Hire shops and small joineries dress sawn boards on site and on the bench.
They need a portable thickness planer with a helical insert cutterhead; we plan for 4,000 a year.

1. It planes boards up to 300 mm wide and 140 mm thick, down to a finished 6 mm. The shortest board is 200 mm long.
2. It has a finishing feed, at which successive cuts lie no more than 0.6 mm apart along the board, and a faster feed of at least 7 m/min with the motor unloaded.
3. A 300 mm board comes out equally thick from edge to edge within 0.15 mm.
4. One hand sets the thickness in steps of 0.1 mm, with no more than 30 N. The setting holds without a separate clamping action.
5. The user can return to 12.7, 19.05 and 25.4 mm without measuring, and can see a cut of up to 3 mm before the board goes in.
6. It takes the square inserts that our customers stock: 14.2 x 14.2 x 2 mm, M5 screw, two cutting edges. They are changed without a setting gauge.
7. Long boards lie on separate stands, set once and left alone at every thickness. The machine's own supports take 100 N from a board, 15 mm inside their outermost edge.
8. Finished boards are handed back to the infeed side over the machine.
9. It runs from a 120 V, 60 Hz, 15 A outlet (NEMA 5-15), can be locked off, and disconnects on lasting overload.
10. It connects to dust hoses that fit spigots of 101.6 and 63.5 mm outside diameter.
11. In use it needs no more than 680 mm of width, including the sweep of any control, 1,000 mm of depth and 560 mm of height. Stored, it is no more than 400 mm deep; the dust connection may come off.
12. It weighs no more than 36 kg and bolts to a bench with M8 bolts.

## Design

**What the boards ask for**

The opening must range from 6 to 140 mm. I give it 5 to 156 mm. Inserts 14.2 mm wide, set 12.7 mm apart, overlap by 1.5 mm. Twenty-four would cut 23 x 12.7 + 14.2 = 306 mm, which leaves a 300 mm board only 3 mm each side. Twenty-six cut 331.7 mm, and guide rails 331 mm apart keep the board inside that.

The hardest load on a table is 100 N, 15 mm inside its outer edge. The feed is loaded most when both rollers slip on a stuck board, at 5 and 3.5 N m.

**The bed stands still**

Either the bed or the cutterhead must move. A moving bed would travel 134 mm between the brief's limits, and the outside stands would have to follow. So the bed is fixed at 84 mm, and a carriage carries motor, head and feed rollers.

Two screws at mid-depth could lift the carriage. But a board that has reached only the infeed roller pushes up with 300 N or more, 55 mm in front of that line, and the nuts would have to resist the tipping. Four spindles, at 217 mm to each side and 102 mm to front and back, take it as plain push and pull.

One chain under the base's deck joins four equal sprockets. The thread is 9/16-16, so a crank turn moves the carriage 1.59 mm. On the 92 mm arm, 0.1 mm is 36 mm of hand travel. The lead angle is about 2.2 degrees, so friction in the bronze nuts holds the setting.

**A head that nearly balances as machined**

The inserts lie in six rows. In a plain helix of 26, four full turns of six cancel, but two seats are left over, 60 degrees apart. I set neighbouring seats opposite each other in pairs, so their forces cancel. The pairs' couples cancel only in part. The remainder is estimated at about 28 g mm at each bearing, or about 31 N at 10,000 rpm.

Each insert's flat edge bears on a shoulder. The thread lies 0.1 mm nearer the shoulder than the insert's hole, so the screw's cone draws the insert home and no gauge is needed.

The 6205 bearing on the right has a 52 mm seat, and the 50.8 mm cutting circle passes through it. The carriage can therefore be one closed casting. The 6202 on the left takes the end thrust, and the right bearing floats.

**Power within the weight**

At 60 Hz an induction motor stays below 3,600 rpm. It would need gearing up 2.8 times, and at this power it weighs well over 10 kg. A 1,800 W series motor weighs 2.4 kg and runs at 22,000 rpm. A ribbed belt on 28 and 61.6 mm pulleys brings that down to 10,000. The motor swings on a rod to tension the belt, and two screws in slots lock it.

**Two feeds from one head**

The feed is geared from the head, so the spacing of the cuts doesn't depend on motor speed. Three 12-to-60 gear stages divide by 125, and the chain by 21/13. On 32 mm rollers that is π x 32 x 13/21 / 125 = 0.50 mm a turn. Two gear stages would need wheels of about 134 teeth, 134 mm across at module 1; mine have 60.

For the fast feed, a sliding pair of gears swaps the last stage for 18 to 54. Both pairs fit the same 36 mm centre distance. The feed becomes 0.83 mm a turn, or 8.3 m/min.

The rollers hang 1 mm below the cutting circle on four springs. Three have 2 mm wire, a 10 mm mean coil and 7 active turns: 23 N/mm. Preloaded by 5.5 mm, each gives about 150 N at 1 mm of lift. The feed chain pulls with 8.5 N m / 21.3 mm = 400 N when the rollers slip, and more than half of that lifts the outfeed roller's left block. That block gets a longer spring of 2.3 mm wire, about 270 N.

**A bed that stays flat**

The springs press on the board with about 860 N in all at a 3 mm cut. Three cross ribs reach 37 mm below the bed's seat. They lie inside the loop of the height chain, so they can be that deep; the four ribs that cross the chain's runs stop above it. A 1 mm stainless sheet takes the wear.

**Tables, top and gauges**

Each table is 2 mm steel with 15 mm flanges. It hinges 17 mm inside its two stop screws. With 100 N at 15 mm inside the edge, the stops carry 100 x 273 / 17 = 1,606 N together. The tables fold to 91 degrees.

Pressed steel panels, 1.2 mm thick, carry the top cover, which steadies the spindles in plastic bushes. Two rollers on the cover return the boards. Pointing back, the crank stands 26 mm outside the rollers' ends; where a setting leaves it over them, it lifts off by hand. A rubber ring on the spindle grips it, and a flat lets it back on in one position only, so that its pointer stays true.

A turning block with six steps stops the carriage at 5, 12.7, 19.05, 25.4, 31.75 and 44.45 mm. A sprung feeler in front of the head shows the cut.

**How the pieces are made**

At 4,000 a year, dies pay for the shapes with many bosses. Base, carriage and gearbox are A380 die castings with draft, cored holes and stock on machined faces. Sheet parts are pressed or laser cut with one thickness each. Spindles and head are turned from C45. Loose gears, sprockets and nuts are sintered, so their blanks have no undercut along the pressing direction. Housings, guards and hood are moulded with even walls.

Motor, switch, overload breaker, capacitor, bearings, chains, belt, inserts and screws are bought.

**Order of assembly**

1. Press the nuts into the carriage; pass the head in from the right and secure its left bearing.
2. Add springs, rollers and retaining plates, then gearbox, feed chains and chain guard.
3. Mount the wired motor, then inner guard, belt and belt guard.
4. Fit wear plate, rails, spindle bearings and step block to the base.
5. Screw the spindles through the carriage, seat them, level the head, and fit sprockets and height chain.
6. Add tables, panels, hood, top and crank. Test the insulation and plane a sample.

**Check against the brief**

Two changes that I ask for below before release are not yet in the model: the no-volt switch, with its contact at the hood, and hardened gear flanks.

1. Boards: met. 331 mm between rails, 5 to 156 mm thick, rollers 110.8 mm apart.
2. Feeds: met, at 0.50 mm between cuts and 8.3 m/min unloaded.
3. Equal thickness: to be tested. One sprocket tooth moves a corner by 1.59 / 13 = 0.12 mm, so levelling alone can leave 0.06 mm. With the bed's sag I estimate 0.09 mm.
4. Setting: self-holding is met at rest: oiled bronze on steel, at a friction of 0.1, holds up to about 6 degrees of lead, and the thread has 2.2. Whether vibration turns the crank is to be tested. Steps of 0.1 mm are met: each is a sixteenth of a crank turn, which nobody could count without a dial. Sixteen marks round the crank, pierced in the top cover, and a pointer low on its hub, opposite the arm, do so: 1.59 / 16 = 0.099 mm each. Effort is to be tested: even if the carriage weighed all 30 kg, the threads would ask about 4 N at the knob, before the drag of bearings, bushes and chain.
5. Repeat sizes and cut gauge: met; the feeler lifts 4 mm.
6. Inserts: met. The seats suit 14.2 x 14.2 x 2 mm and M5, and their shoulders place the edges.
7. Stands: met, as the bed is fixed. Table load: to be tested; I expect about 95 MPa at the stops if the top sheet works with the flanges.
8. Return over the top: met, on rollers 330 mm long for boards of 300 mm.
9. Supply: the motor's 15 A equal the outlet's, with nothing to spare; that the outlet's breaker holds through start and full cut has yet to be shown by test. Lock-off is met, with a two-pole switch with lock-off key. Overload is to be tested: the thermal breaker is rated 15 A, as the motor takes 1,800 / 120 = 15 A. One of 18 A would let 18 / 15 = 1.2 times that pass for good, with only the outlet's own breaker to protect. Ours must hold through a full cut, yet open before the windings overheat.
10. Hoses: met, on one stepped adapter, 101.6 and 63.5 mm outside.
11. Size: met. 615 mm wide with the crank's sweep, 870 deep, 507 high; 343 deep when stored. A folding arm would swing its knob up to 590 mm, against 560 allowed, so the crank lifts off instead: 15 mm frees it from its spindle, at 507 + 15 = 522 mm.
12. Mass and bolts: met, at about 30 kg, with four M8 holes.

I accept some weak spots. There is no carriage lock: the roller springs push up harder than the carriage weighs, so it rises by the play of the threads, and board ends may differ by about 0.1 mm. Going from thickest to thinnest takes 95 crank turns. The hood must come off before the outfeed table folds. The tables are not for leaning on. The switch does not drop out when power fails, and nothing senses a missing hood. Both needs are missed, and that can't stay: before release the machine needs a no-volt switch with lock-off, its coil fed from behind the overload breaker, so that a reset can't start the head, and through a contact that only the screwed-down hood closes. The head must stand still before the hood is free; its run-down is still to be timed against the turns that free a knob. The contact's place by the hood, its leads and the room for the coil behind the bezel have still to be worked out. Radio noise is unmeasured. The most loaded gear flanks are estimated near 1,000 MPa. The 1,150 allowed holds only for hardened flanks, and the model names plain C45 and sintered steel: hardening must be specified for both before release, and the gears need a test.

design.py (build123d, millimetres) builds the pieces and their assembly, and ends with product, the parts list, where each made piece names the folder of its shop programs. Part 1 of 4:

FILE: design.py
"""Portable 13 in thickness planer with a helical insert cutterhead."""
import math
from functools import cache

from build123d import *
from build123d.topology import SkipClean


ADD, CUT, KEEP = Mode.ADD, Mode.SUBTRACT, Mode.INTERSECT
UP, DOWN, TO_RIGHT, TO_LEFT, TO_BACK, TO_FRONT = (0, 0, 1), (0, 0, -1), (1, 0, 0), (-1, 0, 0), (0, 1, 0), (0, -1, 0)
SIDES = (1, -1)
CORNERS = [(1, -1), (1, 1), (-1, 1), (-1, -1)]  # front right first
PITCHES = {3: 0.5, 4: 0.7, 5: 0.8, 6: 1, 8: 1.25, 12: 1.75}
EDGE = 0.4  # chamfer on turned corners
PILOT = 2.3  # hole for a 2.9 tapping screw
STOCK = 0.4  # left on die castings where they are machined
GATE_SUNK = 0.5  # a gate on a face that fits lies on a flat that is set back so far

# Base, bed and tables
BASE_X, BASE_Y, BASE_WALL, DECK = 279.5, 170, 3.5, 68
FOOT_X, FOOT_H, PLINTH_H, ARCH_Y, ARCH_H = 173, 37, 11, 62, (31, 46)
BED, BED_X, BED_Y, WEAR_T = 84, 178.5, 135, 1
RIBS_X, RIBS_Y, RIB_Z = (-110, -37, 37, 110), (-55, 0, 55), 57
CROSS_RIB_Z = ARCH_H[1]  # the ribs under rollers and cutterhead keep the bed flat, and are as deep as the end walls
BOLTS = [(sx * 232, sy * 152) for sx, sy in CORNERS]  # M8 bench bolts
BOLT_HOLE, BOLT_BOSS = 9, 18.5  # under each hole a boss stands on the bench
RAIL_W, RAIL_T, RAIL_HOLES = 13, 3, (-115, 0, 115)  # the rails stand just inside the width of the cut
RAIL_X = BED_X - RAIL_W / 2
SHEET = 1.2
TABLE_X, TABLE_IN, TABLE_OUT, TABLE_H, TABLE_R, TABLE_T = 178, 137, 435, 15, 14, 2
GROOVES, GROOVE_PITCH, GROOVE_W, GROOVE_Y, EMBOSS = 9, 34, 20, (152, 410), 1.5
TABLE_HOLES, TABLE_END_HOLE, TABLE_FOLD = (205, 285, 365), 160, 91
LEAD_IN, LEAD_IN_L = 1.2, 9  # the table's inner edge dips under the bed
HINGE_Y, HINGE_Z, LUG_X, HINGE_L, HINGE_SPACER = 147, 75, (179.4, 187.2), 12, 1.6
REST_X, REST_Y, TOWER_Z = TABLE_X, 164, 55  # the stop screws stand under the table's flanges

# Panels and top
PANEL_X, PANEL_Y, PANEL_CORNER, PANEL_EDGE, PANEL_TOP = 265, 132, 28, 203, 426
LOW_SCREW_X, LOW_SCREW_Z, SIDE_SCREW_Y, TOP_SCREW_X, TOP_SCREW_Z = 221, 76, 25, 215, 405
TOP, TOP_H, TOP_CUT, TOP_CUT_X = 434, 38, 8, 168
RETURN_D, RETURN_X, RETURN_Y, RETURN_Z, SUPPORT_SCREWS = 22, 165, 75, 431, (11, 27, 64)
HANDLE_W, HANDLE_Z, HANDLE_T, WINDOW = 132, 373, 7, (104, 36)
HANDLE_SCREWS = [(sx * 59, sy * 12) for sx, sy in CORNERS]
SCALE_X, SCALE_Z, SCALE_ZERO = (203, 227), (102, 281), 112

# Height drive
SPINDLE_X, SPINDLE_Y = 217, 102
SPINDLES = [(sx * SPINDLE_X, sy * SPINDLE_Y) for sx, sy in CORNERS]
THREAD, LEAD, THREAD_PLAY = 14.29, 25.4 / 16, 0.1  # 9/16-16 UN; the play comes off the spindle's pitch diameter, to the middle of class 2A
PLATE_SCREW, PLATE_T, BEARING_PLATE, BEARING_PLATE_T = 20, 2, (20, 33), 4
PLATE_PAD = (60, 35)  # the deck is milled under each bearing plate
CHAIN_PITCH, CHAIN_ROLLER, SMALL_TEETH, LARGE_TEETH = 6.35, 3.3, 13, 21  # 04C chain
SPROCKET_L, SPROCKET_T = 10, 2.8
SPROCKET_Z = DECK - 8 - SPROCKET_L
IDLER_D, IDLER_H, IDLER_OFF, IDLER_AT = 30, 8, 6, (150, 103.25)
HUB_Z, HUB_H, HUB_BORE, ARM_H, ARM_L, ARM_END = 435.5, 13.5, 15, 11, 92, 7.5
GRIP_GROOVE, GRIP_D, GRIP_ROOM = (7.2, HUB_Z + 2, HUB_Z + 4.4), 10.4, 6  # a rubber ring on the spindle grips the crank, in a round room below its flat
DIAL_MARKS, DIAL_R = 16, (20, 25)  # round the crank, 0.1 mm of height apart
KNOB_D, KNOB_STEM, KNOB_H, KNOB_FLUTES = 52, 24.7, 43, 12
STEP_AT, STEP_D, STEP_R, STEP_TURN, STEP_LOW = (243, -46), 72, 19, 240, 24
STEPS = (5, 12.7, 19.05, 25.4, 31.75, 44.45)  # thicknesses that the repeat stop gives
DETENT_R, PLUNGER_STROKE = 34, 0.9
STOP_AT = (STEP_AT[0] + STEP_R * math.cos(math.radians(STEP_TURN)), STEP_AT[1] + STEP_R * math.sin(math.radians(STEP_TURN)))

# Carriage; its heights count from the cutterhead's axis
CUT_R, THICKNESS, OVERRUN = 25.4, 156, 2
HEAD_Z, DROP = BED + THICKNESS + CUT_R, THICKNESS - STEPS[0]
SOLE, BEAM_Y, WING_Y, WING_X, WING_H, FRONT_H, REAR_H, THROAT = -21.4, 122, 128, 230, 77, 25, 37, 27.5
WALL_L, WALL_R, WALL_T = -168, 179, 5.5  # inner faces of the side walls
NUT_D, NUT_Z = 22, (-20, 12)
ROLLER_D, ROLLER_Y, ROLLER_Z, ROLLER_LIFT, RUBBER_X = 32, 55.4, -10.4, 5.5, 164  # they hang 1 under the cutting circle, and lift by that and the cut
BLOCK, BLOCK_L, BLOCK_SCREW, SPRING_D, SPRING_TOP = 22, 16, 16, 12, 29.6
BLOCK_X = (WALL_L - BLOCK_L / 2, WALL_R + BLOCK_L / 2)
BLOCKS = [(x, s * ROLLER_Y) for s in (-1, 1) for x in BLOCK_X]
SPRING_FOOT = ROLLER_Z + BLOCK / 2 - 1.5
DRIVEN, DRIVE_TOP = BLOCKS[2], 45  # the feed chain pulls the outfeed roller's left block up: it has a longer, stronger spring
SPRING_TOPS = [DRIVE_TOP if at == DRIVEN else SPRING_TOP for at in BLOCKS]
BEARING_L, BEARING_R, RETAINER_SCREW = -186, 180, 25  # left faces of the 6202 and the 6205
POINTER_X, POINTER_Z, POINTER_PITCH = 194, SCALE_ZERO - BED - CUT_R, 10

# Cutterhead
HEAD_D, HEAD_X, ROWS, INSERTS, INSERT_PITCH = 48, 166, 6, 26, 12.7
INSERT, INSERT_T, INSERT_HOLE, INSERT_SINK, CLEARANCE = 14.2, 2, 5.5, 8.6, 25
SEAT_H = CUT_R * math.cos(math.radians(CLEARANCE)) - INSERT_T
SEAT_EDGE = CUT_R * math.sin(math.radians(CLEARANCE))
SEAT_L, SEAT_R, GULLET, SEAT_THREAD = 23, 3.5, 4, 15
SEAT_DRAW = 0.1  # the thread lies so much nearer the shoulder than the insert's hole, and the screw's cone draws the insert home
ROW_ORDER = (0, 3, 2, 5, 4, 1, 0, 3, 5, 2, 1, 4)
SEATS = [(360 / ROWS * ROW_ORDER[k % len(ROW_ORDER)], (k - (INSERTS - 1) / 2) * INSERT_PITCH) for k in range(INSERTS)]  # turn, place along the head
KEY, KEY_L, KEY_X = 5, 10, 201  # DIN 6885 A
PULLEY_D, MOTOR_PULLEY_D, PULLEY_X, BELT_RIBS, BELT_PITCH, BELT_DEPTH = 61.6, 28, (198, 214), 6, 2.34, 2  # PJ ribbed belt
BELT_X = [sum(PULLEY_X) / 2 + (k - (BELT_RIBS - 1) / 2) * BELT_PITCH for k in range(BELT_RIBS)]
GUARD_X, GUARD_OFF, GUARD_BACK, GUARD_SCREWS = (197, 219.5), 8, 195.5, [(-91, 54), (36, 27)]
TAKE_UP, LOCK_TRAVEL, LOCK_SLOT = 5, 4.5, 6

# Gearbox; its places are (height, depth), and its lengths count leftward from the middle
PINION, WHEEL, FAST_PINION, FAST_WHEEL, SHIFT, BACKLASH = 12, 60, 18, 54, 0.3, 0.1  # module 1
CENTRES = (PINION + WHEEL) / 2
FIRST, SECOND, OUTPUT = (0, CENTRES), (CENTRES, CENTRES), (CENTRES, 0)
BOX_FOOT, BOX_IN, BOX_SPLIT, BOX_EAR, BOX_OUT, BUSH_L = 175.2, 207, 210, 217.5, 261, 6
BUSH_IN, BUSH_OUT = BOX_IN + BUSH_L, BOX_OUT - BUSH_L
BOX_R, BOX_SCREWS = 38, [(68, -30), (24, 84), (68, 84)]
DOWELS, DOWEL_D, DOWEL_L, DOWEL_OUT = BOX_SCREWS[:2], 8, 8, 3  # hollow dowels round two screws locate the cover
PLATE_PINS, PLATE_PIN_D, PLATE_PIN_L = [(z - 9, y) for z, y in BOX_SCREWS[::2]], 5, 16  # two pins locate the gear plate on the carriage
WHEEL_T, WHEEL_AT, SLIDER_AT, SLIDER_T, FORK_GAP, NECK_D, SLIDER_HUB = 6, (213.5, 220.5), 227.5, 5, 6, 20, 16
ROLLER_CHAIN, FEED_CHAIN, CHAIN_ROOM, CHAIN_SCREW = 193, 202, 2.3, (172.5, 84)
LINK_WINDOW, LINK_TURN = (14, 7), 140  # the feed chain's connecting link goes in through the gear plate, under the outfeed roller
CHAINS_APART, CHAIN_GUARD_Z = FEED_CHAIN - ROLLER_CHAIN, (-38.5, SOLE - 0.4)
BAR_T, BAR_H, BAR_GUIDE = 3, (60, 76), (204, SLIDER_AT - 1)
LEVER_X, LEVER_Z, LEVER_L, LEVER_RAISED, LEVER_SWING, THROW = -192, 91, 46, 12, 102, 7
SHIFT_TRAVEL = 2 * THROW * math.sin(math.radians(LEVER_SWING / 2))
CRANK_D, CRANK_Y, CRANK_PIN = 21, (-10, -2), 5

# Motor, about its own axis
MOTOR_Y, MOTOR_Z, MOTOR_FACE, BRUSH_X = -66, 84.6, 162, 140.5
MOTOR_SCREWS = [(sx * 9.5, sy * 36.5) for sx, sy in CORNERS]
CASE = [(-56, -46), (-48, -54), (22, -54), (56, -22), (56, 38), (34, 54), (-34, 54), (-56, 36)]
CASE_WALL, CASE_SPLIT, CASE_STEP, CASE_END, BAND = 3, -2, -66, -160, 32
CASE_EARS, ROD_AT, CORD_AT, EARTH_AT, NOSE_END = [(61, -8), (61, 26)], (-38, -38), (26, 24), (4, 24), 186
FAN_D, FAN_Z, STACK_Z, BAFFLE_Z, BAFFLE_T, EYE_D, SHROUD_D = 76, (22, 34), (72, 107), (-8, 20.5), 2, 54, 87.6
LEAD_R, LEAD_TURNS = 52.5, (125, 134)  # the motor's leads pass outside the fan's shroud
BEZEL_X, BEZEL_Z, BEZEL, BEZEL_WINDOW, BEZEL_FLOOR = -113, -4, (92, 78), (76, 62), -3
BEZEL_SCREWS = [(sx * 42, sy * 34.5) for sx, sy in CORNERS]
SWITCH_AT, SWITCH_HOLE, RESET_AT = (-4, 2), (22.5, 35), (22, 1)
X2_AT, X2_CASE, X2_EAR, X2_BOSS, X2_EAR_T, X2_TABS = (-26, -6), (10, 26.5, 19), 20, 8.5, 2, 7.5  # suppression capacitor behind the bezel

# Depth gauge
GAUGE_X, GAUGE_LOW, GAUGE_T, GAUGE_WALL, GAUGE_SCREWS, GAUGE_SCREW_IN = (-40, 66), -17, 10, 2, (-25, 50), 8
FEELER_D, FEELER_OFF, FEELER_SEAT, FEELER_LIFT = 18, 4.2, -1, 4
NEEDLE_AT, NEEDLE_L, NEEDLE_Z, NEEDLE_ZERO, NEEDLE_SPRING = (-7, 9), 43, (3, 6), -21, 5

# Dust hood
HOOD_X, HOOD_WALL, HOOD_TAB, HOOD_KNOB, KNOB_NECK, PORT_Y, DUCT_R = (-166.5, 177.5), 2.5, 4, 188, 42, 190, 42
HOOD_SCREWS = [(-172, 137), (183, 137), (-120, 237), (0, 237), (120, 237)]
PORT_D, PORT_X, PORT_SCREW = (101.6, 63.5), (214, 251, 283), 224  # 4 in and 2 1/2 in hose


# ---- Features that many pieces share; each works on the BuildPart that calls it

def polar(r, angle, about=(0, 0)):
    return about[0] + r * math.cos(math.radians(angle)), about[1] + r * math.sin(math.radians(angle))


def slope(angle):
    return math.tan(math.radians(angle))


def raised(sketch, z, taper=0, plane=Plane.XY, mode=ADD, rim=0):
    """The sketch, from z[0] to z[1], narrowing on the way; rim is the radius round its far face."""
    with BuildPart() as body:
        extrude(sketch, abs(z[1] - z[0]), dir=UP, taper=taper)
        if rim:
            fillet(body.faces().sort_by(Axis.Z)[-1].edges(), rim)
        if z[1] < z[0]:
            mirror(about=Plane.XY, mode=Mode.REPLACE)
    add(body.part.moved(plane.offset(z[0]).location), mode=mode)


def shape(points, r=0, inset=0):
    clockwise = sum(a[0] * b[1] - a[1] * b[0] for a, b in zip(points, points[1:] + points[:1])) < 0
    with BuildSketch() as outline:
        Polygon(*points[::-1] if clockwise else points, align=None)
        if inset:
            offset(amount=-inset, kind=Kind.INTERSECTION)
        if r:
            fillet(outline.vertices(), r)
    return outline.sketch


def rectangle(x, y):
    return [(x[0], y[0]), (x[1], y[0]), (x[1], y[1]), (x[0], y[1])]


def octagon(x, y, corner):
    return [(x - corner, -y), (x, corner - y), (x, y - corner), (x - corner, y), (corner - x, y), (-x, y - corner), (-x, corner - y), (corner - x, -y)]


def span(middle, size):
    return middle - size / 2, middle + size / 2


def block(x, y, z, r=0, taper=0, plane=Plane.XY, mode=ADD):
    raised(shape(rectangle(x, y), r), z, taper, plane, mode)


def parted(x, y, z, r=0, taper=1, mode=ADD):
    """A block that is drafted both ways from the parting at z = 0."""
    with BuildPart() as body:
        for end in z:
            block(x, y, (0, end), r, taper)
    add(body.part, mode=mode)


def revolved(points, at=(0, 0), plane=Plane.XY, mode=ADD):
    with BuildPart() as body:
        with BuildSketch(Plane.XZ):
            Polygon(*points, align=None)
        revolve()
    add(body.part.moved(plane.location * Pos(*at)), mode=mode)


def peg(at, d, z, taper=0, plane=Plane.XY, mode=ADD):
    revolved([(0, z[0]), (d / 2, z[0]), (d / 2 - abs(z[1] - z[0]) * slope(taper), z[1]), (0, z[1])], at, plane, mode)


def hull(circles):
    """The outline of a belt round circles (x, y, r), given anticlockwise."""
    with BuildSketch() as outline:
        with BuildLine():
            turns = tangents(circles)
            for k, (x, y, r) in enumerate(circles):
                nx, ny, nr = circles[(k + 1) % len(circles)]
                CenterArc((x, y), r, turns[k - 1], (turns[k] - turns[k - 1]) % 360)
                Line(polar(r, turns[k], (x, y)), polar(nr, turns[k], (nx, ny)))
        make_face()
    return outline.sketch


def tangents(circles):
    pairs = zip(circles, circles[1:] + circles[:1])
    return [math.degrees(math.atan2(b[1] - a[1], b[0] - a[0]) - math.acos((a[2] - b[2]) / math.dist(a[:2], b[:2]))) for a, b in pairs]


def contour(steps):
    """(r, z) along a shaft that is given as [z, (d, z), (d, z), ...], with its corners chamfered."""
    points, start = [], steps[0]
    sizes = [0] + [d for d, _ in steps[1:]] + [0]
    for before, (d, end), after in zip(sizes, steps[1:], sizes[2:]):
        points += [(d / 2 - EDGE, start), (d / 2, start + EDGE)] if d - before > 2 * EDGE else [(d / 2, start)]
        points += [(d / 2, end - EDGE), (d / 2 - EDGE, end)] if d - after > 2 * EDGE else [(d / 2, end)]
        start = end
    return points


def shaft(steps, grooves=(), flats=()):
    """Grooves are (d, z, z); flats (distance from the axis, z, z) face +x."""
    revolved([(0, steps[0]), *contour(steps), (0, steps[-1][1])])
    for d, *z in grooves:
        revolved(rectangle((d / 2, d / 2 + 4), z), mode=CUT)
    for x, *z in flats:
        block((x, x + 5), (-8, 8), z, mode=CUT)


def flatted_bore(d, flat, z, taper=0):
    """It has its sizes at z[0], and widens toward z[1]."""
    with BuildPart() as bore:
        peg((0, 0), d, z, -taper)
        block((flat, d), (-d, d), z, taper=taper, mode=CUT)
    add(bore.part, mode=CUT)


def hole(at, along, d, depth, **kind):
    """tap=True: a thread of size d, drilled three pitches deeper; ream=True; sink=the countersink's diameter."""
    return dict(at=at, along=along, d=d, depth=depth, **kind)


def drilled(holes):
    with BuildPart() as room:
        for h in holes:
            r, depth, mouth = h["d"] / 2, h["depth"], Plane(h["at"], z_dir=h["along"])
            peg((0, 0), h["d"], (-0.5, depth), plane=mouth)
            if h.get("tap"):
                pitch = PITCHES[h["d"]]
                peg((0, 0), h["d"] - pitch, (0, depth + 3 * pitch), plane=mouth)
            if h.get("sink"):
                revolved([(0, 0), (h["sink"] / 2, 0), (r, h["sink"] / 2 - r), (0, h["sink"] / 2 - r)], plane=mouth)
    add(room.part, mode=CUT)


def cored(holes, depth):
    """The cast leads of tapped holes."""
    for h in holes:
        peg((0, 0), 0.76 * h["d"], (-STOCK, depth), 2.5, Plane(h["at"], z_dir=h["along"]), CUT)


def emboss(points, r, z, depth, inset, plane=Plane.XY, lean=30):
    """A pressed recess (depth below 0) or plateau in the face at z, as it is a sheet's inset further in; its sides lean so many degrees."""
    grow = inset * slope(lean / 2) * (1 if depth < 0 else -1)
    raised(shape(points, r + grow, -grow), (z - inset, z - inset + depth), 90 - lean, plane, CUT if depth < 0 else ADD)


def oblong(at, d, travel, turn=90):
    """The room of a circle that moves so far each way."""
    return hull([(*polar(s * travel, turn, at), d / 2) for s in SIDES])


def gear(teeth, shift=0, turn=0, ease=0):
    """Involute teeth of module 1; ease comes off flanks and root, and twice off the tip."""
    base, root, tip = teeth / 2 * math.cos(math.radians(20)), teeth / 2 - 1.25 + shift - ease, teeth / 2 + 1 + shift - 2 * ease
    involute = lambda r: math.sqrt(r * r / base**2 - 1) - math.acos(base / r)
    half = lambda r: math.degrees((math.pi / 2 + 2 * shift * slope(20) - BACKLASH - 2 * ease) / teeth + involute(teeth / 2) - involute(r))
    low = max(base, root + 0.3)
    flank = [(r, half(r)) for r in (low, (low + tip) / 2, tip)]
    foot = (root, half(low) + math.degrees(0.2 / root))
    point = lambda p, side, k=0: polar(p[0], k * 360 / teeth + side * p[1])
    with BuildLine() as tooth:
        for side in SIDES:
            ThreePointArc(*[point(p, side) for p in flank])
        Line(point(flank[2], -1), point(flank[2], 1))
        Polyline(point(flank[0], 1), point(foot, 1), point(foot, -1, 1), point(flank[0], -1, 1))
    with BuildSketch() as outline:
        make_face([edge.rotate(Axis.Z, (k + turn) * 360 / teeth) for k in range(teeth) for edge in tooth.edges()])
    return outline.sketch


def pitch_radius(teeth):
    return CHAIN_PITCH / 2 / math.sin(math.pi / teeth)


def chain_path(wheels, first=0):
    """Where the rollers of a chain round wheels (x, y, teeth) lie, and how far each wheel is turned to take them, given the turn of the first."""
    circles = [(x, y, pitch_radius(n)) for x, y, n in wheels]
    turns, runs = tangents(circles), []
    for k, (x, y, r) in enumerate(circles):
        nx, ny, nr = circles[(k + 1) % len(circles)]
        runs.append(((turns[k] - turns[k - 1]) % 360 * wheels[k][2] / 360, Vector(polar(r, turns[k], (x, y))), Vector(polar(nr, turns[k], (nx, ny)))))
    wrapped, straight = sum(w for w, _, _ in runs), sum((b - a).length for _, a, b in runs)
    step = straight / (2 * round((wrapped + straight / CHAIN_PITCH) / 2) - wrapped)
    rollers, phases, s = [], [], (first - turns[-1]) * wheels[0][2] / 360 % 1
    for k, (wrap, a, b) in enumerate(runs):
        phases.append((turns[k - 1] + s * 360 / wheels[k][2] + 1e-6) % (360 / wheels[k][2]))
        while s < wrap + (b - a).length / step:
            on_wheel = polar(circles[k][2], turns[k - 1] + s * 360 / wheels[k][2], circles[k])
            rollers.append(Vector(on_wheel) if s < wrap else a + (b - a).normalized() * (s - wrap) * step)
            s += 1
        s -= wrap + (b - a).length / step
    return circles, rollers, phases


HEIGHT_WHEELS = [(x, y, SMALL_TEETH) for x, y in SPINDLES]
ROLLER_WHEELS = [(ROLLER_Z, s * ROLLER_Y, LARGE_TEETH) for s in SIDES]  # the outfeed roller drives the infeed roller
FEED_WHEELS = [(*OUTPUT, SMALL_TEETH), ROLLER_WHEELS[0]]  # the gearbox drives the outfeed roller


# ---- Base, bed and tables

SEAT_TOP = BED - WEAR_T
SPINDLE_SEATS = [hole((*at, DECK), DOWN, 26, 8) for at in SPINDLES]  # 6000 bearings
RAIL_TAPS = [hole((s * RAIL_X, y, SEAT_TOP), DOWN, 4, 10, tap=True) for s in SIDES for y in RAIL_HOLES]
PLATE_TAPS = [hole((x + s * PLATE_SCREW, y, DECK), DOWN, 4, 12.5, tap=True) for x, y in SPINDLES for s in SIDES]
REST_TAPS = [hole((sx * REST_X, sy * REST_Y, TOWER_Z), DOWN, 6, 14.5, tap=True) for sx, sy in CORNERS]
STEP_TAPS = [hole((*STEP_AT, DECK), DOWN, 6, 13, tap=True), hole((*polar(DETENT_R, 90, STEP_AT), DECK), DOWN, 5, 13, tap=True)]
PANEL_TAPS = [hole((sx * LOW_SCREW_X, sy * (PANEL_Y - SHEET), LOW_SCREW_Z), (0, -sy, 0), 6, 10.5, tap=True) for sx, sy in CORNERS]
PANEL_TAPS += [hole((s * (PANEL_X - SHEET), s * SIDE_SCREW_Y, LOW_SCREW_Z), (-s, 0, 0), 6, 10.5, tap=True) for s in SIDES]

HINGE_HOLES = [hole((sx * (LUG_X[1] - 0.2), sy * HINGE_Y, HINGE_Z), (-sx, 0, 0), 6.1, 9) for sx, sy in CORNERS]
IDLER_TAPS = [hole((s * IDLER_AT[0], s * IDLER_AT[1], SPROCKET_Z + 5.5), UP, 5, 10, tap=True) for s in SIDES]

@cache
def base_body(inset):
    foot = [(FOOT_X, -BASE_Y), (BASE_X - 37, -BASE_Y), (BASE_X - 1, 36 - BASE_Y), (BASE_X - 1, BASE_Y - 36), (BASE_X - 37, BASE_Y), (FOOT_X, BASE_Y)]
    with BuildPart() as body:
        for s in SIDES:
            raised(shape([(s * x, y) for x, y in foot], 8 - inset, inset), (0, FOOT_H - inset), 2, rim=2.5 - inset / 3)
        for sx, sy in CORNERS:  # towers of the tables' hinges and stops
            raised(shape(rectangle((sx * (FOOT_X - 1.5), sx * 204), (sy * (PANEL_Y - 20), sy * (BASE_Y + 1.5))), 7.6 - inset, inset), (0, TOWER_Z - inset), 1)
        raised(shape(octagon(PANEL_X + 7, PANEL_Y + 5.5, PANEL_CORNER + 2), 9 - inset, inset), (0, DECK - inset), 2, rim=2.5 - inset / 3)
        raised(shape(rectangle(span(0, 2 * BED_X + 2), span(0, 2 * BED_Y - 2)), 6 - inset, inset), (SEAT_TOP - 28.6, SEAT_TOP + STOCK - inset), 2)
        if not inset:
            for s in SIDES:
                raised(shape([(s * x, y) for x, y in foot], 9, -1), (0, PLINTH_H), 2)
    return body.part


def base_arches():
    """A hand arch at each side, and a wide one under each table."""
    with BuildPart() as arches:
        for s in SIDES:
            side = [(-ARCH_Y - 6, -20), (ARCH_Y + 6, -20), (ARCH_Y - 6, ARCH_H[0]), (6 - ARCH_Y, ARCH_H[0])]
            raised(shape(side, 18), (s * (PANEL_X - 5), s * (BASE_X + 5)), plane=Plane.YZ)
            end = [(2 - FOOT_X, -20), (FOOT_X - 2, -20), (FOOT_X - 5, ARCH_H[1]), (5 - FOOT_X, ARCH_H[1])]
            raised(shape(end, 6), (s * (PANEL_Y - 5), s * (PANEL_Y + 10)), plane=Plane.XZ)
    return arches.part


@cache
def base_casting():
    under = DECK - BASE_WALL + 1
    with BuildPart() as base:
        add(base_body(0))
        with BuildPart() as ear:
            block(span(0, LUG_X[1] - LUG_X[0]), (-9, 9), (TOWER_Z - 1, HINGE_Z + 7), taper=0.7)
            raised(hull([(0, TOWER_Z - 1, 8.8), (0, HINGE_Z, 6.5)]), (-5, 5), plane=Plane.YZ, mode=KEEP)
        with Locations([(sx * sum(LUG_X) / 2, sy * HINGE_Y) for sx, sy in CORNERS]):
            add(ear.part)
        for h in PANEL_TAPS:  # lugs for the panels
            with Locations(Location(h["at"][:2], (0, 0, math.degrees(math.atan2(h["along"][1], h["along"][0]))))):
                block((0, 7.6), (-7, 7), (DECK - 1, LOW_SCREW_Z + 6.5), taper=0.7)
        add(base_body(BASE_WALL), mode=CUT)
        for h in REST_TAPS:
            peg(h["at"][:2], 10.4, (TOWER_Z - 1, TOWER_Z - 12), 1)
        with BuildPart() as ribs:
            for x in RIBS_X:
                block(span(x, 4), span(0, 2 * BED_Y - 5), (SEAT_TOP - 1, RIB_Z), taper=1.5)
            for y in RIBS_Y:
                block(span(0, 2 * BED_X - 2), span(y, 4), (SEAT_TOP - 1, CROSS_RIB_Z), taper=1.5)
        add(ribs.part)
        for at in SPINDLES:
            peg(at, 35, (under, RIB_Z), 3)
            with Locations(at):
                raised(hull(plate_circles(BEARING_PLATE[1], PLATE_SCREW)), (DECK, DECK + STOCK), 10)
        for h in PLATE_TAPS + STEP_TAPS:
            peg(h["at"][:2], 2 * h["d"] + 1.5, (under, RIB_Z), 3)
        for h in RAIL_TAPS:
            peg(h["at"][:2], 9.5, (SEAT_TOP - 1, DECK - 2), 2)
        for h in IDLER_TAPS:
            peg(h["at"][:2], 12, (SEAT_TOP - 1, h["at"][2]), 2)
            peg(h["at"][:2], 7, (SEAT_TOP + STOCK, DECK + 4.5), 3, mode=CUT)
        cored(RAIL_TAPS + PLATE_TAPS + STEP_TAPS + IDLER_TAPS + REST_TAPS, 8.5)
        for at in BOLTS:
            peg(at, BOLT_BOSS, (FOOT_H - 1, 0), 1.5)
            peg(at, BOLT_HOLE, (FOOT_H, 0), -1.5, mode=CUT)
        for at in SPINDLES:
            peg(at, 26 - 1.5 * STOCK, (DECK + STOCK, DECK - 8 + STOCK), 3, mode=CUT)
            peg(at, 21, (RIB_Z, DECK), 4, mode=CUT)
        add(base_arches(), mode=CUT)
    return base.part


def make_base():
    with BuildPart() as base:
        add(base_casting())
        split(bisect_by=Plane.XY.offset(SEAT_TOP), keep=Keep.BOTTOM)
        for x, y in SPINDLES:
            block(span(x, PLATE_PAD[0]), span(y, PLATE_PAD[1]), (DECK, DECK + 1), mode=CUT)
        drilled(SPINDLE_SEATS + RAIL_TAPS + PLATE_TAPS + REST_TAPS + STEP_TAPS + PANEL_TAPS + HINGE_HOLES + IDLER_TAPS)
    return base.part


def make_wear_plate():
    with BuildPart() as plate:
        with BuildSketch():
            RectangleRounded(2 * BED_X, 2 * BED_Y, 3)
            with Locations([h["at"][:2] for h in RAIL_TAPS]):
                Circle(2.25, mode=CUT)
        extrude(amount=WEAR_T)
    return plate.part


RAIL_SINKS = [hole((0, y, RAIL_T), DOWN, 4.5, RAIL_T + 2, sink=9) for y in RAIL_HOLES]


def make_guide_rail():
    with BuildPart() as rail:
        block(span(0, RAIL_W), span(0, 2 * BED_Y), (0, RAIL_T), 3)
        drilled(RAIL_SINKS)
    return rail.part


@cache
def table_body(inset, low=-TABLE_H):
    """The rear table, with its face at z = 0; it runs on past its open end."""
    with BuildPart() as body:
        raised(shape(rectangle(span(0, 2 * TABLE_X), (TABLE_IN - 40, TABLE_OUT)), TABLE_R - inset, inset), (low, -inset), rim=3.7 - inset)
        with Locations([((k - (GROOVES - 1) / 2) * GROOVE_PITCH, 0) for k in range(GROOVES)]):
            emboss(rectangle(span(0, GROOVE_W), GROOVE_Y), GROOVE_W / 2 - 1, 0, -EMBOSS, inset)
        emboss(rectangle(span(0, 2 * TABLE_X - 10), span(TABLE_IN, 2 * LEAD_IN_L)), 8, 0, -LEAD_IN, inset, lean=10)
    return body.part


TABLE_PIERCED = [hole((s * TABLE_X, y, HINGE_Z - BED), (-s, 0, 0), 6.2 if y == HINGE_Y else 5, TABLE_T + 1) for s in SIDES for y in (HINGE_Y, *TABLE_HOLES)]
TABLE_PIERCED += [hole((s * TABLE_END_HOLE, TABLE_OUT, HINGE_Z - BED), TO_FRONT, 4, TABLE_T + 1) for s in SIDES]


def make_table():
    with BuildPart() as table:
        add(table_body(0))
        add(table_body(TABLE_T), mode=CUT)
        split(bisect_by=Plane((0, TABLE_IN, 0), z_dir=TO_BACK))
        drilled(TABLE_PIERCED)
    return table.part


# ---- Panels, top and what they carry

PANEL_RAISED = [(-86, 175), (-58, 175), (-42, 193), (42, 193), (58, 175), (86, 175), (86, 330), (58, 330), (42, 312), (-42, 312), (-58, 330), (-86, 330)]
PANEL_PIERCED = [hole((x, s * PANEL_Y, z), (0, -s, 0), d, 2) for s in SIDES for x, z, d in ((LOW_SCREW_X, LOW_SCREW_Z, 6.6), (TOP_SCREW_X, TOP_SCREW_Z, 8.7))]
PANEL_PIERCED += [hole((PANEL_X, SIDE_SCREW_Y, LOW_SCREW_Z), TO_LEFT, 6.6, 2)] + [hole((PANEL_X, y, HANDLE_Z + z), TO_LEFT, 3.4, 2) for y, z in HANDLE_SCREWS]
PANEL_WINDOW = rectangle(span(0, WINDOW[0]), span(HANDLE_Z, WINDOW[1]))
KEY_HOLE = hole((PANEL_X, 0, 140), TO_LEFT, 8, 2)  # in line with the cutterhead when the scale reads 30.6
STEP_OPENING = [(STEP_AT[1] + y, z) for y, z in ((-38, 50), (38, 50), (38, 92), (22, 100), (22, 148), (0, 162), (-22, 148), (-22, 100), (-38, 92))]


@cache
def panel_body(inset, z=(DECK + 0.15, PANEL_TOP)):
    with BuildPart() as body:
        raised(shape(octagon(PANEL_X, PANEL_Y, PANEL_CORNER), 8 - inset, inset), z)
        emboss(PANEL_RAISED, 8, PANEL_X, EMBOSS, inset, Plane.YZ)
        emboss(rectangle((-48, 48), (228, 277)), 8, PANEL_X + EMBOSS, -EMBOSS, inset, Plane.YZ)
    return body.part


@cache
def make_left_panel():
    with BuildPart() as panel:
        add(panel_body(0))
        add(panel_body(SHEET), mode=CUT)
        split(bisect_by=Plane.YZ.offset(PANEL_EDGE))
        raised(shape(PANEL_WINDOW, 4), span(PANEL_X, 6), plane=Plane.YZ, mode=CUT)
        drilled(PANEL_PIERCED)
    return panel.part


def make_right_panel():
    with BuildPart() as panel:
        add(make_left_panel())
        raised(shape(STEP_OPENING, 4), span(PANEL_X, 6), plane=Plane.YZ, mode=CUT)
        drilled([KEY_HOLE])
    return panel.part


TOP_Y = PANEL_Y + SHEET
TOP_PIERCED = [hole((x, y, TOP), DOWN, 12, 2) for x, y in SPINDLES]
TOP_PIERCED += [hole((sx * (RETURN_X + x), sy * RETURN_Y, TOP), DOWN, 3.4, 2) for sx, sy in CORNERS for x in SUPPORT_SCREWS]
TOP_PIERCED += [hole((sx * TOP_SCREW_X, sy * TOP_Y, TOP_SCREW_Z), (0, -sy, 0), 6.6, 2) for sx, sy in CORNERS]
TOP_SLOTS = [rectangle(span(0, 2 * RETURN_X + 9), span(s * RETURN_Y, RETURN_D + 2)) for s in SIDES]
TOP_MARKS = [rectangle(span(s * (TOP_SCREW_X + 5), 10), span(TOP_SCREW_Z + 11, 2.5)) for s in SIDES]


@cache
def top_body(inset, low=TOP - TOP_H):
    with BuildPart() as body:
        raised(shape(octagon(PANEL_X + 0.2, PANEL_Y, PANEL_CORNER + 0.1), 9 - inset, inset - SHEET), (low, TOP - inset), rim=5 - inset)
        for s in SIDES:
            for x in range(28, 160, 32):  # slanting ribs between the rollers
                emboss([(s * x, 48), (s * (x + 18), 48), (s * (x + 58), -48), (s * (x + 40), -48)], 5, TOP, -EMBOSS, inset)
    return body.part


def make_top_cover():
    low = TOP - TOP_H
    with BuildPart() as top:
        add(top_body(0))
        add(top_body(SHEET), mode=CUT)
        cut_up = [(-TOP_CUT_X - TOP_CUT, low), (TOP_CUT_X + TOP_CUT, low), (TOP_CUT_X, low + TOP_CUT), (-TOP_CUT_X, low + TOP_CUT)]
        for outline, r in [(cut_up, 0)] + [(mark, 1) for mark in TOP_MARKS]:
            raised(shape(outline, r), span(0, 2 * TOP_Y + 2), plane=Plane.XZ, mode=CUT)
        for slot in TOP_SLOTS:
            raised(shape(slot, 2), span(TOP, 6), mode=CUT)
        drilled(TOP_PIERCED)
        with Locations([Location((*SPINDLES[0], TOP), (0, 0, k * 360 / DIAL_MARKS)) for k in range(DIAL_MARKS)]):
            block(DIAL_R, span(0, 1.2), span(0, 6), 0.5, mode=CUT)
    return top.part


def make_return_roller():
    with BuildPart() as roller:
        revolved(rectangle((RETURN_D / 2 - 1, RETURN_D / 2), (-RETURN_X, RETURN_X)))
    return roller.part


def make_roller_support():
    face = TOP - SHEET - RETURN_Z
    with BuildPart() as support:
        parted((-12, 2), (-1.4, 1.4), (-12, 12))  # the cross that the tube turns on
        block((-12, 2), (-11, 11), (-1.2, 1.2))
        peg((0, 0), RETURN_D - 2.4, (-13, 3), plane=Plane.YZ, mode=KEEP)
        with BuildPart() as collar:
            parted((0.5, 3.7), (-12, 12), (-12, 12))
            peg((0, 0), RETURN_D, (0, 4), plane=Plane.YZ, mode=KEEP)
        add(collar.part)
        block((2, SUPPORT_SCREWS[-1] + 6), (-8, 8), (-1.2, face), 1)
        for x in SUPPORT_SCREWS:
            peg((x, 0), 7, (0, -7), 1)
            peg((x, 0), PILOT, (-8, 3), mode=CUT)
    return support.part


@cache
def handle_body(inset):
    """Seen from outside, with the panel's face at z = 0."""
    with BuildPart() as body:
        raised(shape(rectangle(span(0, HANDLE_W), (-25, 38)), 7 - inset, inset), (0, HANDLE_T - inset), 3, rim=2 - inset / 2)
        raised(shape(rectangle(span(0, WINDOW[0] - 5), span(0, WINDOW[1] - 5)), 3 + inset, -inset), (HANDLE_T, -20 - inset), 3, mode=CUT)
    return body.part


def handle_lap():
    """Where the handle laps the top cover."""
    with BuildPart() as lap:
        block(span(0, HANDLE_W + 2), (TOP - TOP_H - HANDLE_Z - 0.3, 40), (-1, SHEET + 0.4))
    return lap.part


def make_handle():
    with BuildPart() as handle:
        add(handle_body(0))
        add(handle_body(2.5), mode=CUT)
        block(span(0, WINDOW[0] - 0.6), span(0, WINDOW[1] - 0.6), (0, -22.5), 5.2, 3)
        block(span(0, WINDOW[0] - 5), span(0, WINDOW[1] - 5), (HANDLE_T, -20), 3, 3, mode=CUT)  # finger pocket
        add(handle_lap(), mode=CUT)
        for at in HANDLE_SCREWS:
            peg(at, 6.2, (HANDLE_T - 2, 0), 1)
            peg(at, PILOT, (0, HANDLE_T - 1.2), mode=CUT)
    return handle.part


TICK = 0.3
INCH_TICKS = [(0.8, 9 if k % 8 == 0 else 6.5 if k % 4 == 0 else 4, SCALE_ZERO + k * 25.4 / 8) for k in range(51)]
MM_TICKS = [(23.2, 16 if k % 2 == 0 else 19, SCALE_ZERO + 5 * k) for k in range(33)]
TICKS = [(a, b, z - SCALE_Z[0]) for a, b, z in INCH_TICKS + MM_TICKS]
SCALE = (SCALE_X[1] - SCALE_X[0], SCALE_Z[1] - SCALE_Z[0], 1)


def make_scale():
    with BuildPart() as scale:
        block((0, SCALE[0]), (0, SCALE[1]), (0, SCALE[2]), 1)
        with BuildSketch(Plane.XY.offset(SCALE[2])):
            for a, b, y in TICKS:
                Polygon(*rectangle((a, b), span(y, TICK / 2)), align=None)
        extrude(amount=-TICK, mode=CUT)
    return scale.part


POINTER_OFF = PANEL_Y + SCALE[2] + 0.6 - WING_Y - 0.5


def make_pointer():
    with BuildPart() as pointer:
        block((-6, 34), (-11, 11), (POINTER_OFF, POINTER_OFF + 2), 2)
        block((8, 33), (-0.3, 0.3), (POINTER_OFF + 1.6, POINTER_OFF + 3), mode=CUT)  # hairline
        block(span(0, 8.4), span(0, POINTER_PITCH + 11), (POINTER_OFF, 0), 3, 1)
        block(span(0, 3.5), span(0, POINTER_PITCH + 6.5), (0, POINTER_OFF + 2), 1.5, 0.6, mode=CUT)  # slot: sets the reading 1.5 either way
    return pointer.part


# ---- Height drive

NUT_STOP = HEAD_Z + NUT_Z[1] + OVERRUN
SPINDLE_LOW = [SPROCKET_Z - 10.5, (6, SPROCKET_Z + 0.4), (7.95, DECK - 8 + 0.2), (10.01, DECK), (12.2, DECK + 5), (THREAD, NUT_STOP), (16, TOP - 7)]
SPINDLE, CRANK_SPINDLE = SPINDLE_LOW + [(9.9, TOP + 1)], SPINDLE_LOW + [(9.9, HUB_Z + HUB_BORE)]
SPINDLE_RELIEFS = [(4.5, SPROCKET_Z - 1.6, SPROCKET_Z + 0.4), (12.2, NUT_STOP - 3.15, NUT_STOP)]
SPINDLE_FLAT, CRANK_FLAT = (3.2, SPROCKET_Z, DECK - 8 + 0.2), (4, HUB_Z + GRIP_ROOM - 0.5, HUB_Z + HUB_BORE)  # the hub seats on the spindle's end, clear of the flat's shoulder


def make_spindle():
    with BuildPart() as spindle:
        shaft(SPINDLE, SPINDLE_RELIEFS, [SPINDLE_FLAT])
    return spindle.part


def make_crank_spindle():
    with BuildPart() as spindle:
        shaft(CRANK_SPINDLE, SPINDLE_RELIEFS + [GRIP_GROOVE], [SPINDLE_FLAT, CRANK_FLAT])
    return spindle.part


NUT_FIT_R = (NUT_D + 0.08) / 2
NUT_FIT = [(NUT_FIT_R, NUT_Z[0]), (NUT_FIT_R, NUT_Z[1] - 1), (NUT_FIT_R - 0.3, NUT_Z[1])]  # sized, with a lead-in: this press fit alone holds the carriage down


def nut_blank(bore, outside=NUT_FIT):
    with BuildPart() as nut:
        revolved([(0, NUT_Z[0]), *outside, (0, NUT_Z[1])])
        peg((0, 0), NUT_D + 6, (NUT_Z[0] - 3, NUT_Z[0]))
        peg((0, 0), bore, (NUT_Z[0] - 3, NUT_Z[1]), mode=CUT)
    return nut.part


def make_elevating_nut():
    return nut_blank(THREAD)


def plate_circles(outside, screw):
    return [(screw, 0, 8.5), (0, 0, outside / 2), (-screw, 0, 8.5), (0, 0, outside / 2)]


def plate_holes(bore, screw):
    return [(0, 0, bore), (screw, 0, 4.5), (-screw, 0, 4.5)]


def clamp_plate(bore, outside, screw, thickness):
    with BuildPart() as plate:
        raised(hull(plate_circles(outside, screw)), (0, thickness))
        for *at, d in plate_holes(bore, screw):
            peg(at, d, (0, thickness), mode=CUT)
    return plate.part


def make_bearing_plate():
    return clamp_plate(*BEARING_PLATE, PLATE_SCREW, BEARING_PLATE_T)


def sprocket(teeth, bore, flat, z, length):
    r = pitch_radius(teeth)
    with BuildPart() as wheel:
        with BuildSketch(Plane.XY.offset(z)):
            Circle(r + 1.3)
            with PolarLocations(r, teeth):
                Circle(CHAIN_ROLLER / 2 + 0.05, mode=CUT)
                Polygon((-0.8, -1.5), (2, -3), (2, 3), (-0.8, 1.5), align=None, mode=CUT)
        extrude(amount=SPROCKET_T)
        peg((0, 0), bore + 6, (0, length))
        flatted_bore(bore, flat, (0, length))
    return wheel.part


def make_small_sprocket():
    return sprocket(SMALL_TEETH, 8.05, 3.25, 0, SPROCKET_L)


def make_roller_sprocket():
    return sprocket(LARGE_TEETH, 10.05, 4.05, CHAINS_APART - SPROCKET_T, CHAINS_APART)


def make_chain_idler():
    """An eccentric shoe: half a turn about its screw pushes the chain out by 12; the two take up 2.5 of slack."""
    with BuildPart() as idler:
        peg((0, 0), IDLER_D, (IDLER_H, 0), 0.5)
        peg((0, 0), IDLER_D - 5, (IDLER_H, 2.5), 2, mode=CUT)
        peg((IDLER_OFF, 0), 10.5, (2, IDLER_H), 1)
        peg((IDLER_OFF, 0), 5.5, (0, IDLER_H), mode=CUT)
    return idler.part


def arm_body(inset):
    with BuildPart() as body:
        raised(hull([(0, 0, 10.8 - inset), (0, ARM_L, ARM_END - inset)]), (0, ARM_H - inset), 1, rim=1.5 - inset / 3)
    return body.part


ARM_HOLES = [hole((0, ARM_L, ARM_H), DOWN, 6, ARM_H + 2, tap=True), hole((0, 0, -HUB_H), UP, GRIP_D, GRIP_ROOM, sink=GRIP_D + 1.2)]  # knob screw and grip ring


def crank_arm_casting():
    """Arm and hub in one; it lifts off its spindle."""
    with BuildPart() as arm:
        add(arm_body(0))
        add(arm_body(2.5), mode=CUT)
        peg((0, 0), 20, (ARM_H - 2, -HUB_H), 1)
        peg((0, ARM_L), 12, (ARM_H - 2, 0), 1)
        with BuildPart() as nose:  # pointer, low on the hub
            raised(shape([(-5, -6), (0, -19.5), (5, -6)], 0.6), (0, -HUB_H), 1)
            raised(shape([(-4, 1), (-10.5, 1), (-20.5, -11.5), (-20.5, -15), (-4, -15)]), (-6, 6), plane=Plane.YZ, mode=KEEP)
        add(nose.part)
        flatted_bore(10, CRANK_FLAT[0] + 0.05, (HUB_BORE - HUB_H, -HUB_H), 0.6)
        peg((0, 0), 12, (ARM_H, ARM_H - 5.5), 2, mode=CUT)
    return arm.part


def make_crank_arm():
    with BuildPart() as arm:
        add(crank_arm_casting())
        drilled(ARM_HOLES)
    return arm.part

CAP_R, CAP_LIP, CAP_SEAT, CAP_BEAD = KNOB_D / 2 - 3, 0.8, 4, -1.9
CAP_GATE = (0.2 + GATE_SUNK - CAP_R, 0, CAP_BEAD)

def knob_room():
    r, ledge = CAP_R, KNOB_H - CAP_SEAT
    with BuildPart() as room:
        revolved([(0, 0), (4.08, 0), (4.32, KNOB_STEM), (6.8, KNOB_STEM), (7, 21), (16.8, 23.5), (r - 1.2, 28.6), (r - 1, ledge), (r - 0.05, ledge), (r, KNOB_H), (0, KNOB_H)])
    return room.part


def knob_windows():
    """They open the undersides of the three lips that hold the cap."""
    with BuildPart() as windows:
        with PolarLocations(0, 3):
            block((CAP_R - 3, CAP_R + 0.2), (-3.4, 3.4), (20, KNOB_H - 1.6), taper=0.6)
    return windows.part


def make_crank_knob():
    r = KNOB_D / 2
    with BuildPart() as knob:
        revolved([(0, 0), (6.8, 0), (7.3, 18), (18, 21), (r - 0.5, 28), (r, KNOB_H), (0, KNOB_H)])
        add([knob_room(), knob_windows()], mode=CUT)
        with PolarLocations(CAP_R, 3):
            raised(shape([(-CAP_LIP, KNOB_H - 1.6), (0.5, KNOB_H - 1.6), (0.5, KNOB_H), (0, KNOB_H)]), (-2.5, 2.5), plane=Plane.XZ)
        with PolarLocations(r + 5, KNOB_FLUTES, 180 / KNOB_FLUTES):
            peg((0, 0), 13, (22, KNOB_H), 1.5, mode=CUT)
    return knob.part


def make_knob_cap():
    r, neck = CAP_R - 0.2, CAP_R - CAP_LIP - 0.15
    with BuildPart() as cap:
        revolved([(0, 3.6), (14, 3.2), (neck - 0.1, 1.2), (neck, CAP_BEAD), (r, CAP_BEAD), (r - 0.2, -CAP_SEAT), (r - 2.4, -CAP_SEAT), (r - 2.7, -0.4), (13.7, 1.2), (0, 1.6)])
        block((-CAP_R, CAP_GATE[0]), (-r, r), (CAP_BEAD, -CAP_SEAT), taper=-3, mode=CUT)  # flat of the gate, between two lips
    return cap.part


def step_body(inset):
    r = STEP_D / 2 - inset
    with BuildPart() as body:
        revolved([(0, 0), (r, 0), (r - 0.3, 8 - inset / 2), (22.5 - inset / 2, 19.8 - inset), (0, 19.8 - inset)])
    return body.part


def make_step_block():
    high = STEP_LOW + STEPS[-1] - STEPS[0]
    with BuildPart() as stop:
        revolved([(16, 19), (22, 19), (21.2, high), (17, high)])
        for k, thickness in enumerate(STEPS[:-1]):
            wedge = [polar(r, STEP_TURN + 60 * k + a) for r, a in ((-2, 0), (40, -31.5), (40, 31.5))]
            raised(shape(wedge), (high + 1, STEP_LOW + thickness - STEPS[0]), 1.5, mode=CUT)
        add(step_body(0))
        add(step_body(3.6), mode=CUT)
        peg((0, 0), 14.5, (18, 0), 2)
        peg((0, 0), 8.6, (0, 20), 0.7, mode=CUT)
        block((-STEP_D / 2, 3 - STEP_D / 2), (-4.5, 4.5), (0, 3), 0.5)  # index lug
        with PolarLocations(STEP_D / 2 + 3, 12, 15):
            peg((0, 0), 8, (14, 0), 2, mode=CUT)  # finger notches
        with PolarLocations(DETENT_R, len(STEPS), 30):
            raised(shape([(-1.6, 0), (1.6, 0), (0, 1)]), (-3, 3), plane=Plane.YZ, mode=CUT)  # detents
    return stop.part


# ---- Carriage

ROD_Y, ROD_Z = MOTOR_Y + ROD_AT[0], MOTOR_Z + ROD_AT[1]
LOCK_FACE, SLOT_TOP = WALL_R + 4, ROLLER_Z + BLOCK / 2 + ROLLER_LIFT
EAR_TOP = SLOT_TOP + 3.4
NUT_SEATS = [hole((*at, NUT_Z[0]), UP, NUT_D, NUT_Z[1] - NUT_Z[0] + 1) for at in SPINDLES]
HEAD_SEATS = [hole((BEARING_L, 0, 0), TO_RIGHT, 35, 11), hole((BEARING_R + 15.5, 0, 0), TO_LEFT, 52.01, 17.5)]  # the 6202 is trapped; the 6205 floats, and the head comes in through its seat
POCKETS = [((-BEAM_Y + 3.4, -80), FRONT_H), ((-76.5, -THROAT - 3.4), FRONT_H), ((THROAT + 3.4, BEAM_Y - 3.4), REAR_H)]
BLOCK_TAPS = [hole((x, y + s * BLOCK_SCREW, SOLE), UP, 4, 10, tap=True) for x, y in BLOCKS for s in SIDES]
STOP_TAP = hole((*STOP_AT, -8), UP, 6, 22, tap=True)
RETAINER_TAPS = [hole((BEARING_L, s * RETAINER_SCREW, 0), TO_RIGHT, 4, 10, tap=True) for s in SIDES]
BOX_TAPS = [hole((-BOX_FOOT, y, z), TO_RIGHT, 5, 11, tap=True) for z, y in BOX_SCREWS]
PIN_SEAT, PIN_SLOT = [hole((-BOX_FOOT, y, z), TO_RIGHT, PLATE_PIN_D + play, 9) for (z, y), play in zip(PLATE_PINS, (0.02, 0.04))]
PIN_TRAVEL = 0.4  # the rear pin stands in a slot that points at the front one, and only keeps the gear plate from turning
CHAIN_TAPS = [hole((-CHAIN_SCREW[0], s * CHAIN_SCREW[1], CHAIN_GUARD_Z[1]), UP, 4, 10, tap=True) for s in SIDES]
GUARD_TAPS = [hole((LOCK_FACE, y, z), TO_LEFT, 3, 6, tap=True) for y, z in GUARD_SCREWS]
LOCK_HOLES = [hole((LOCK_FACE, MOTOR_Y + y, MOTOR_Z + z), TO_LEFT, LOCK_SLOT, 7) for y, z in MOTOR_SCREWS if z < 0]
ROD_HOLES = [hole((x, ROD_Y, ROD_Z), way, 8.1, 8) for x, way in ((WALL_L - WALL_T, TO_RIGHT), (WALL_R + WALL_T, TO_LEFT))]
TOP_TAPS = [hole((s * HOOD_KNOB, SPINDLE_Y, REAR_H), DOWN, 6, 15, tap=True) for s in SIDES]
TOP_TAPS += [hole((x, GAUGE_SCREW_IN - BEAM_Y, FRONT_H), DOWN, 3, 5, tap=True) for x in GAUGE_SCREWS]
GROUND_TAP = hole((-BOX_FOOT, -CHAIN_SCREW[1], 60), TO_RIGHT, 4, 9, tap=True)
FRONT_HOLES = [hole((POINTER_X, -WING_Y - 0.5, POINTER_Z + s * POINTER_PITCH / 2), TO_BACK, 3, 8, tap=True) for s in SIDES]
FRONT_HOLES += [hole((LEVER_X, -WING_Y, LEVER_Z), TO_BACK, 8.2, 9)]


def carriage_pockets(grow=0):
    """What is cored from below, apart from the nut bores."""
    with BuildPart() as room:
        for y, top in POCKETS:
            raised(shape(rectangle((WALL_L - 0.8, WALL_R + 0.8), y), 3 + grow, -grow), (SOLE, top - 3.5 + grow), 1.3)
        for (x, y), top in zip(BLOCKS, SPRING_TOPS):
            block(span(x, BLOCK_L + 10), span(y, BLOCK - 0.6), (SOLE, SLOT_TOP - STOCK), taper=2)
            peg((x, y), SPRING_D + 2, (0, top), 0.8)
        block(span(0, FEELER_D + 3), span(-BEAM_Y, 10), (SOLE, GAUGE_LOW + 0.7), taper=3)  # room for the feeler's head
    return room.part
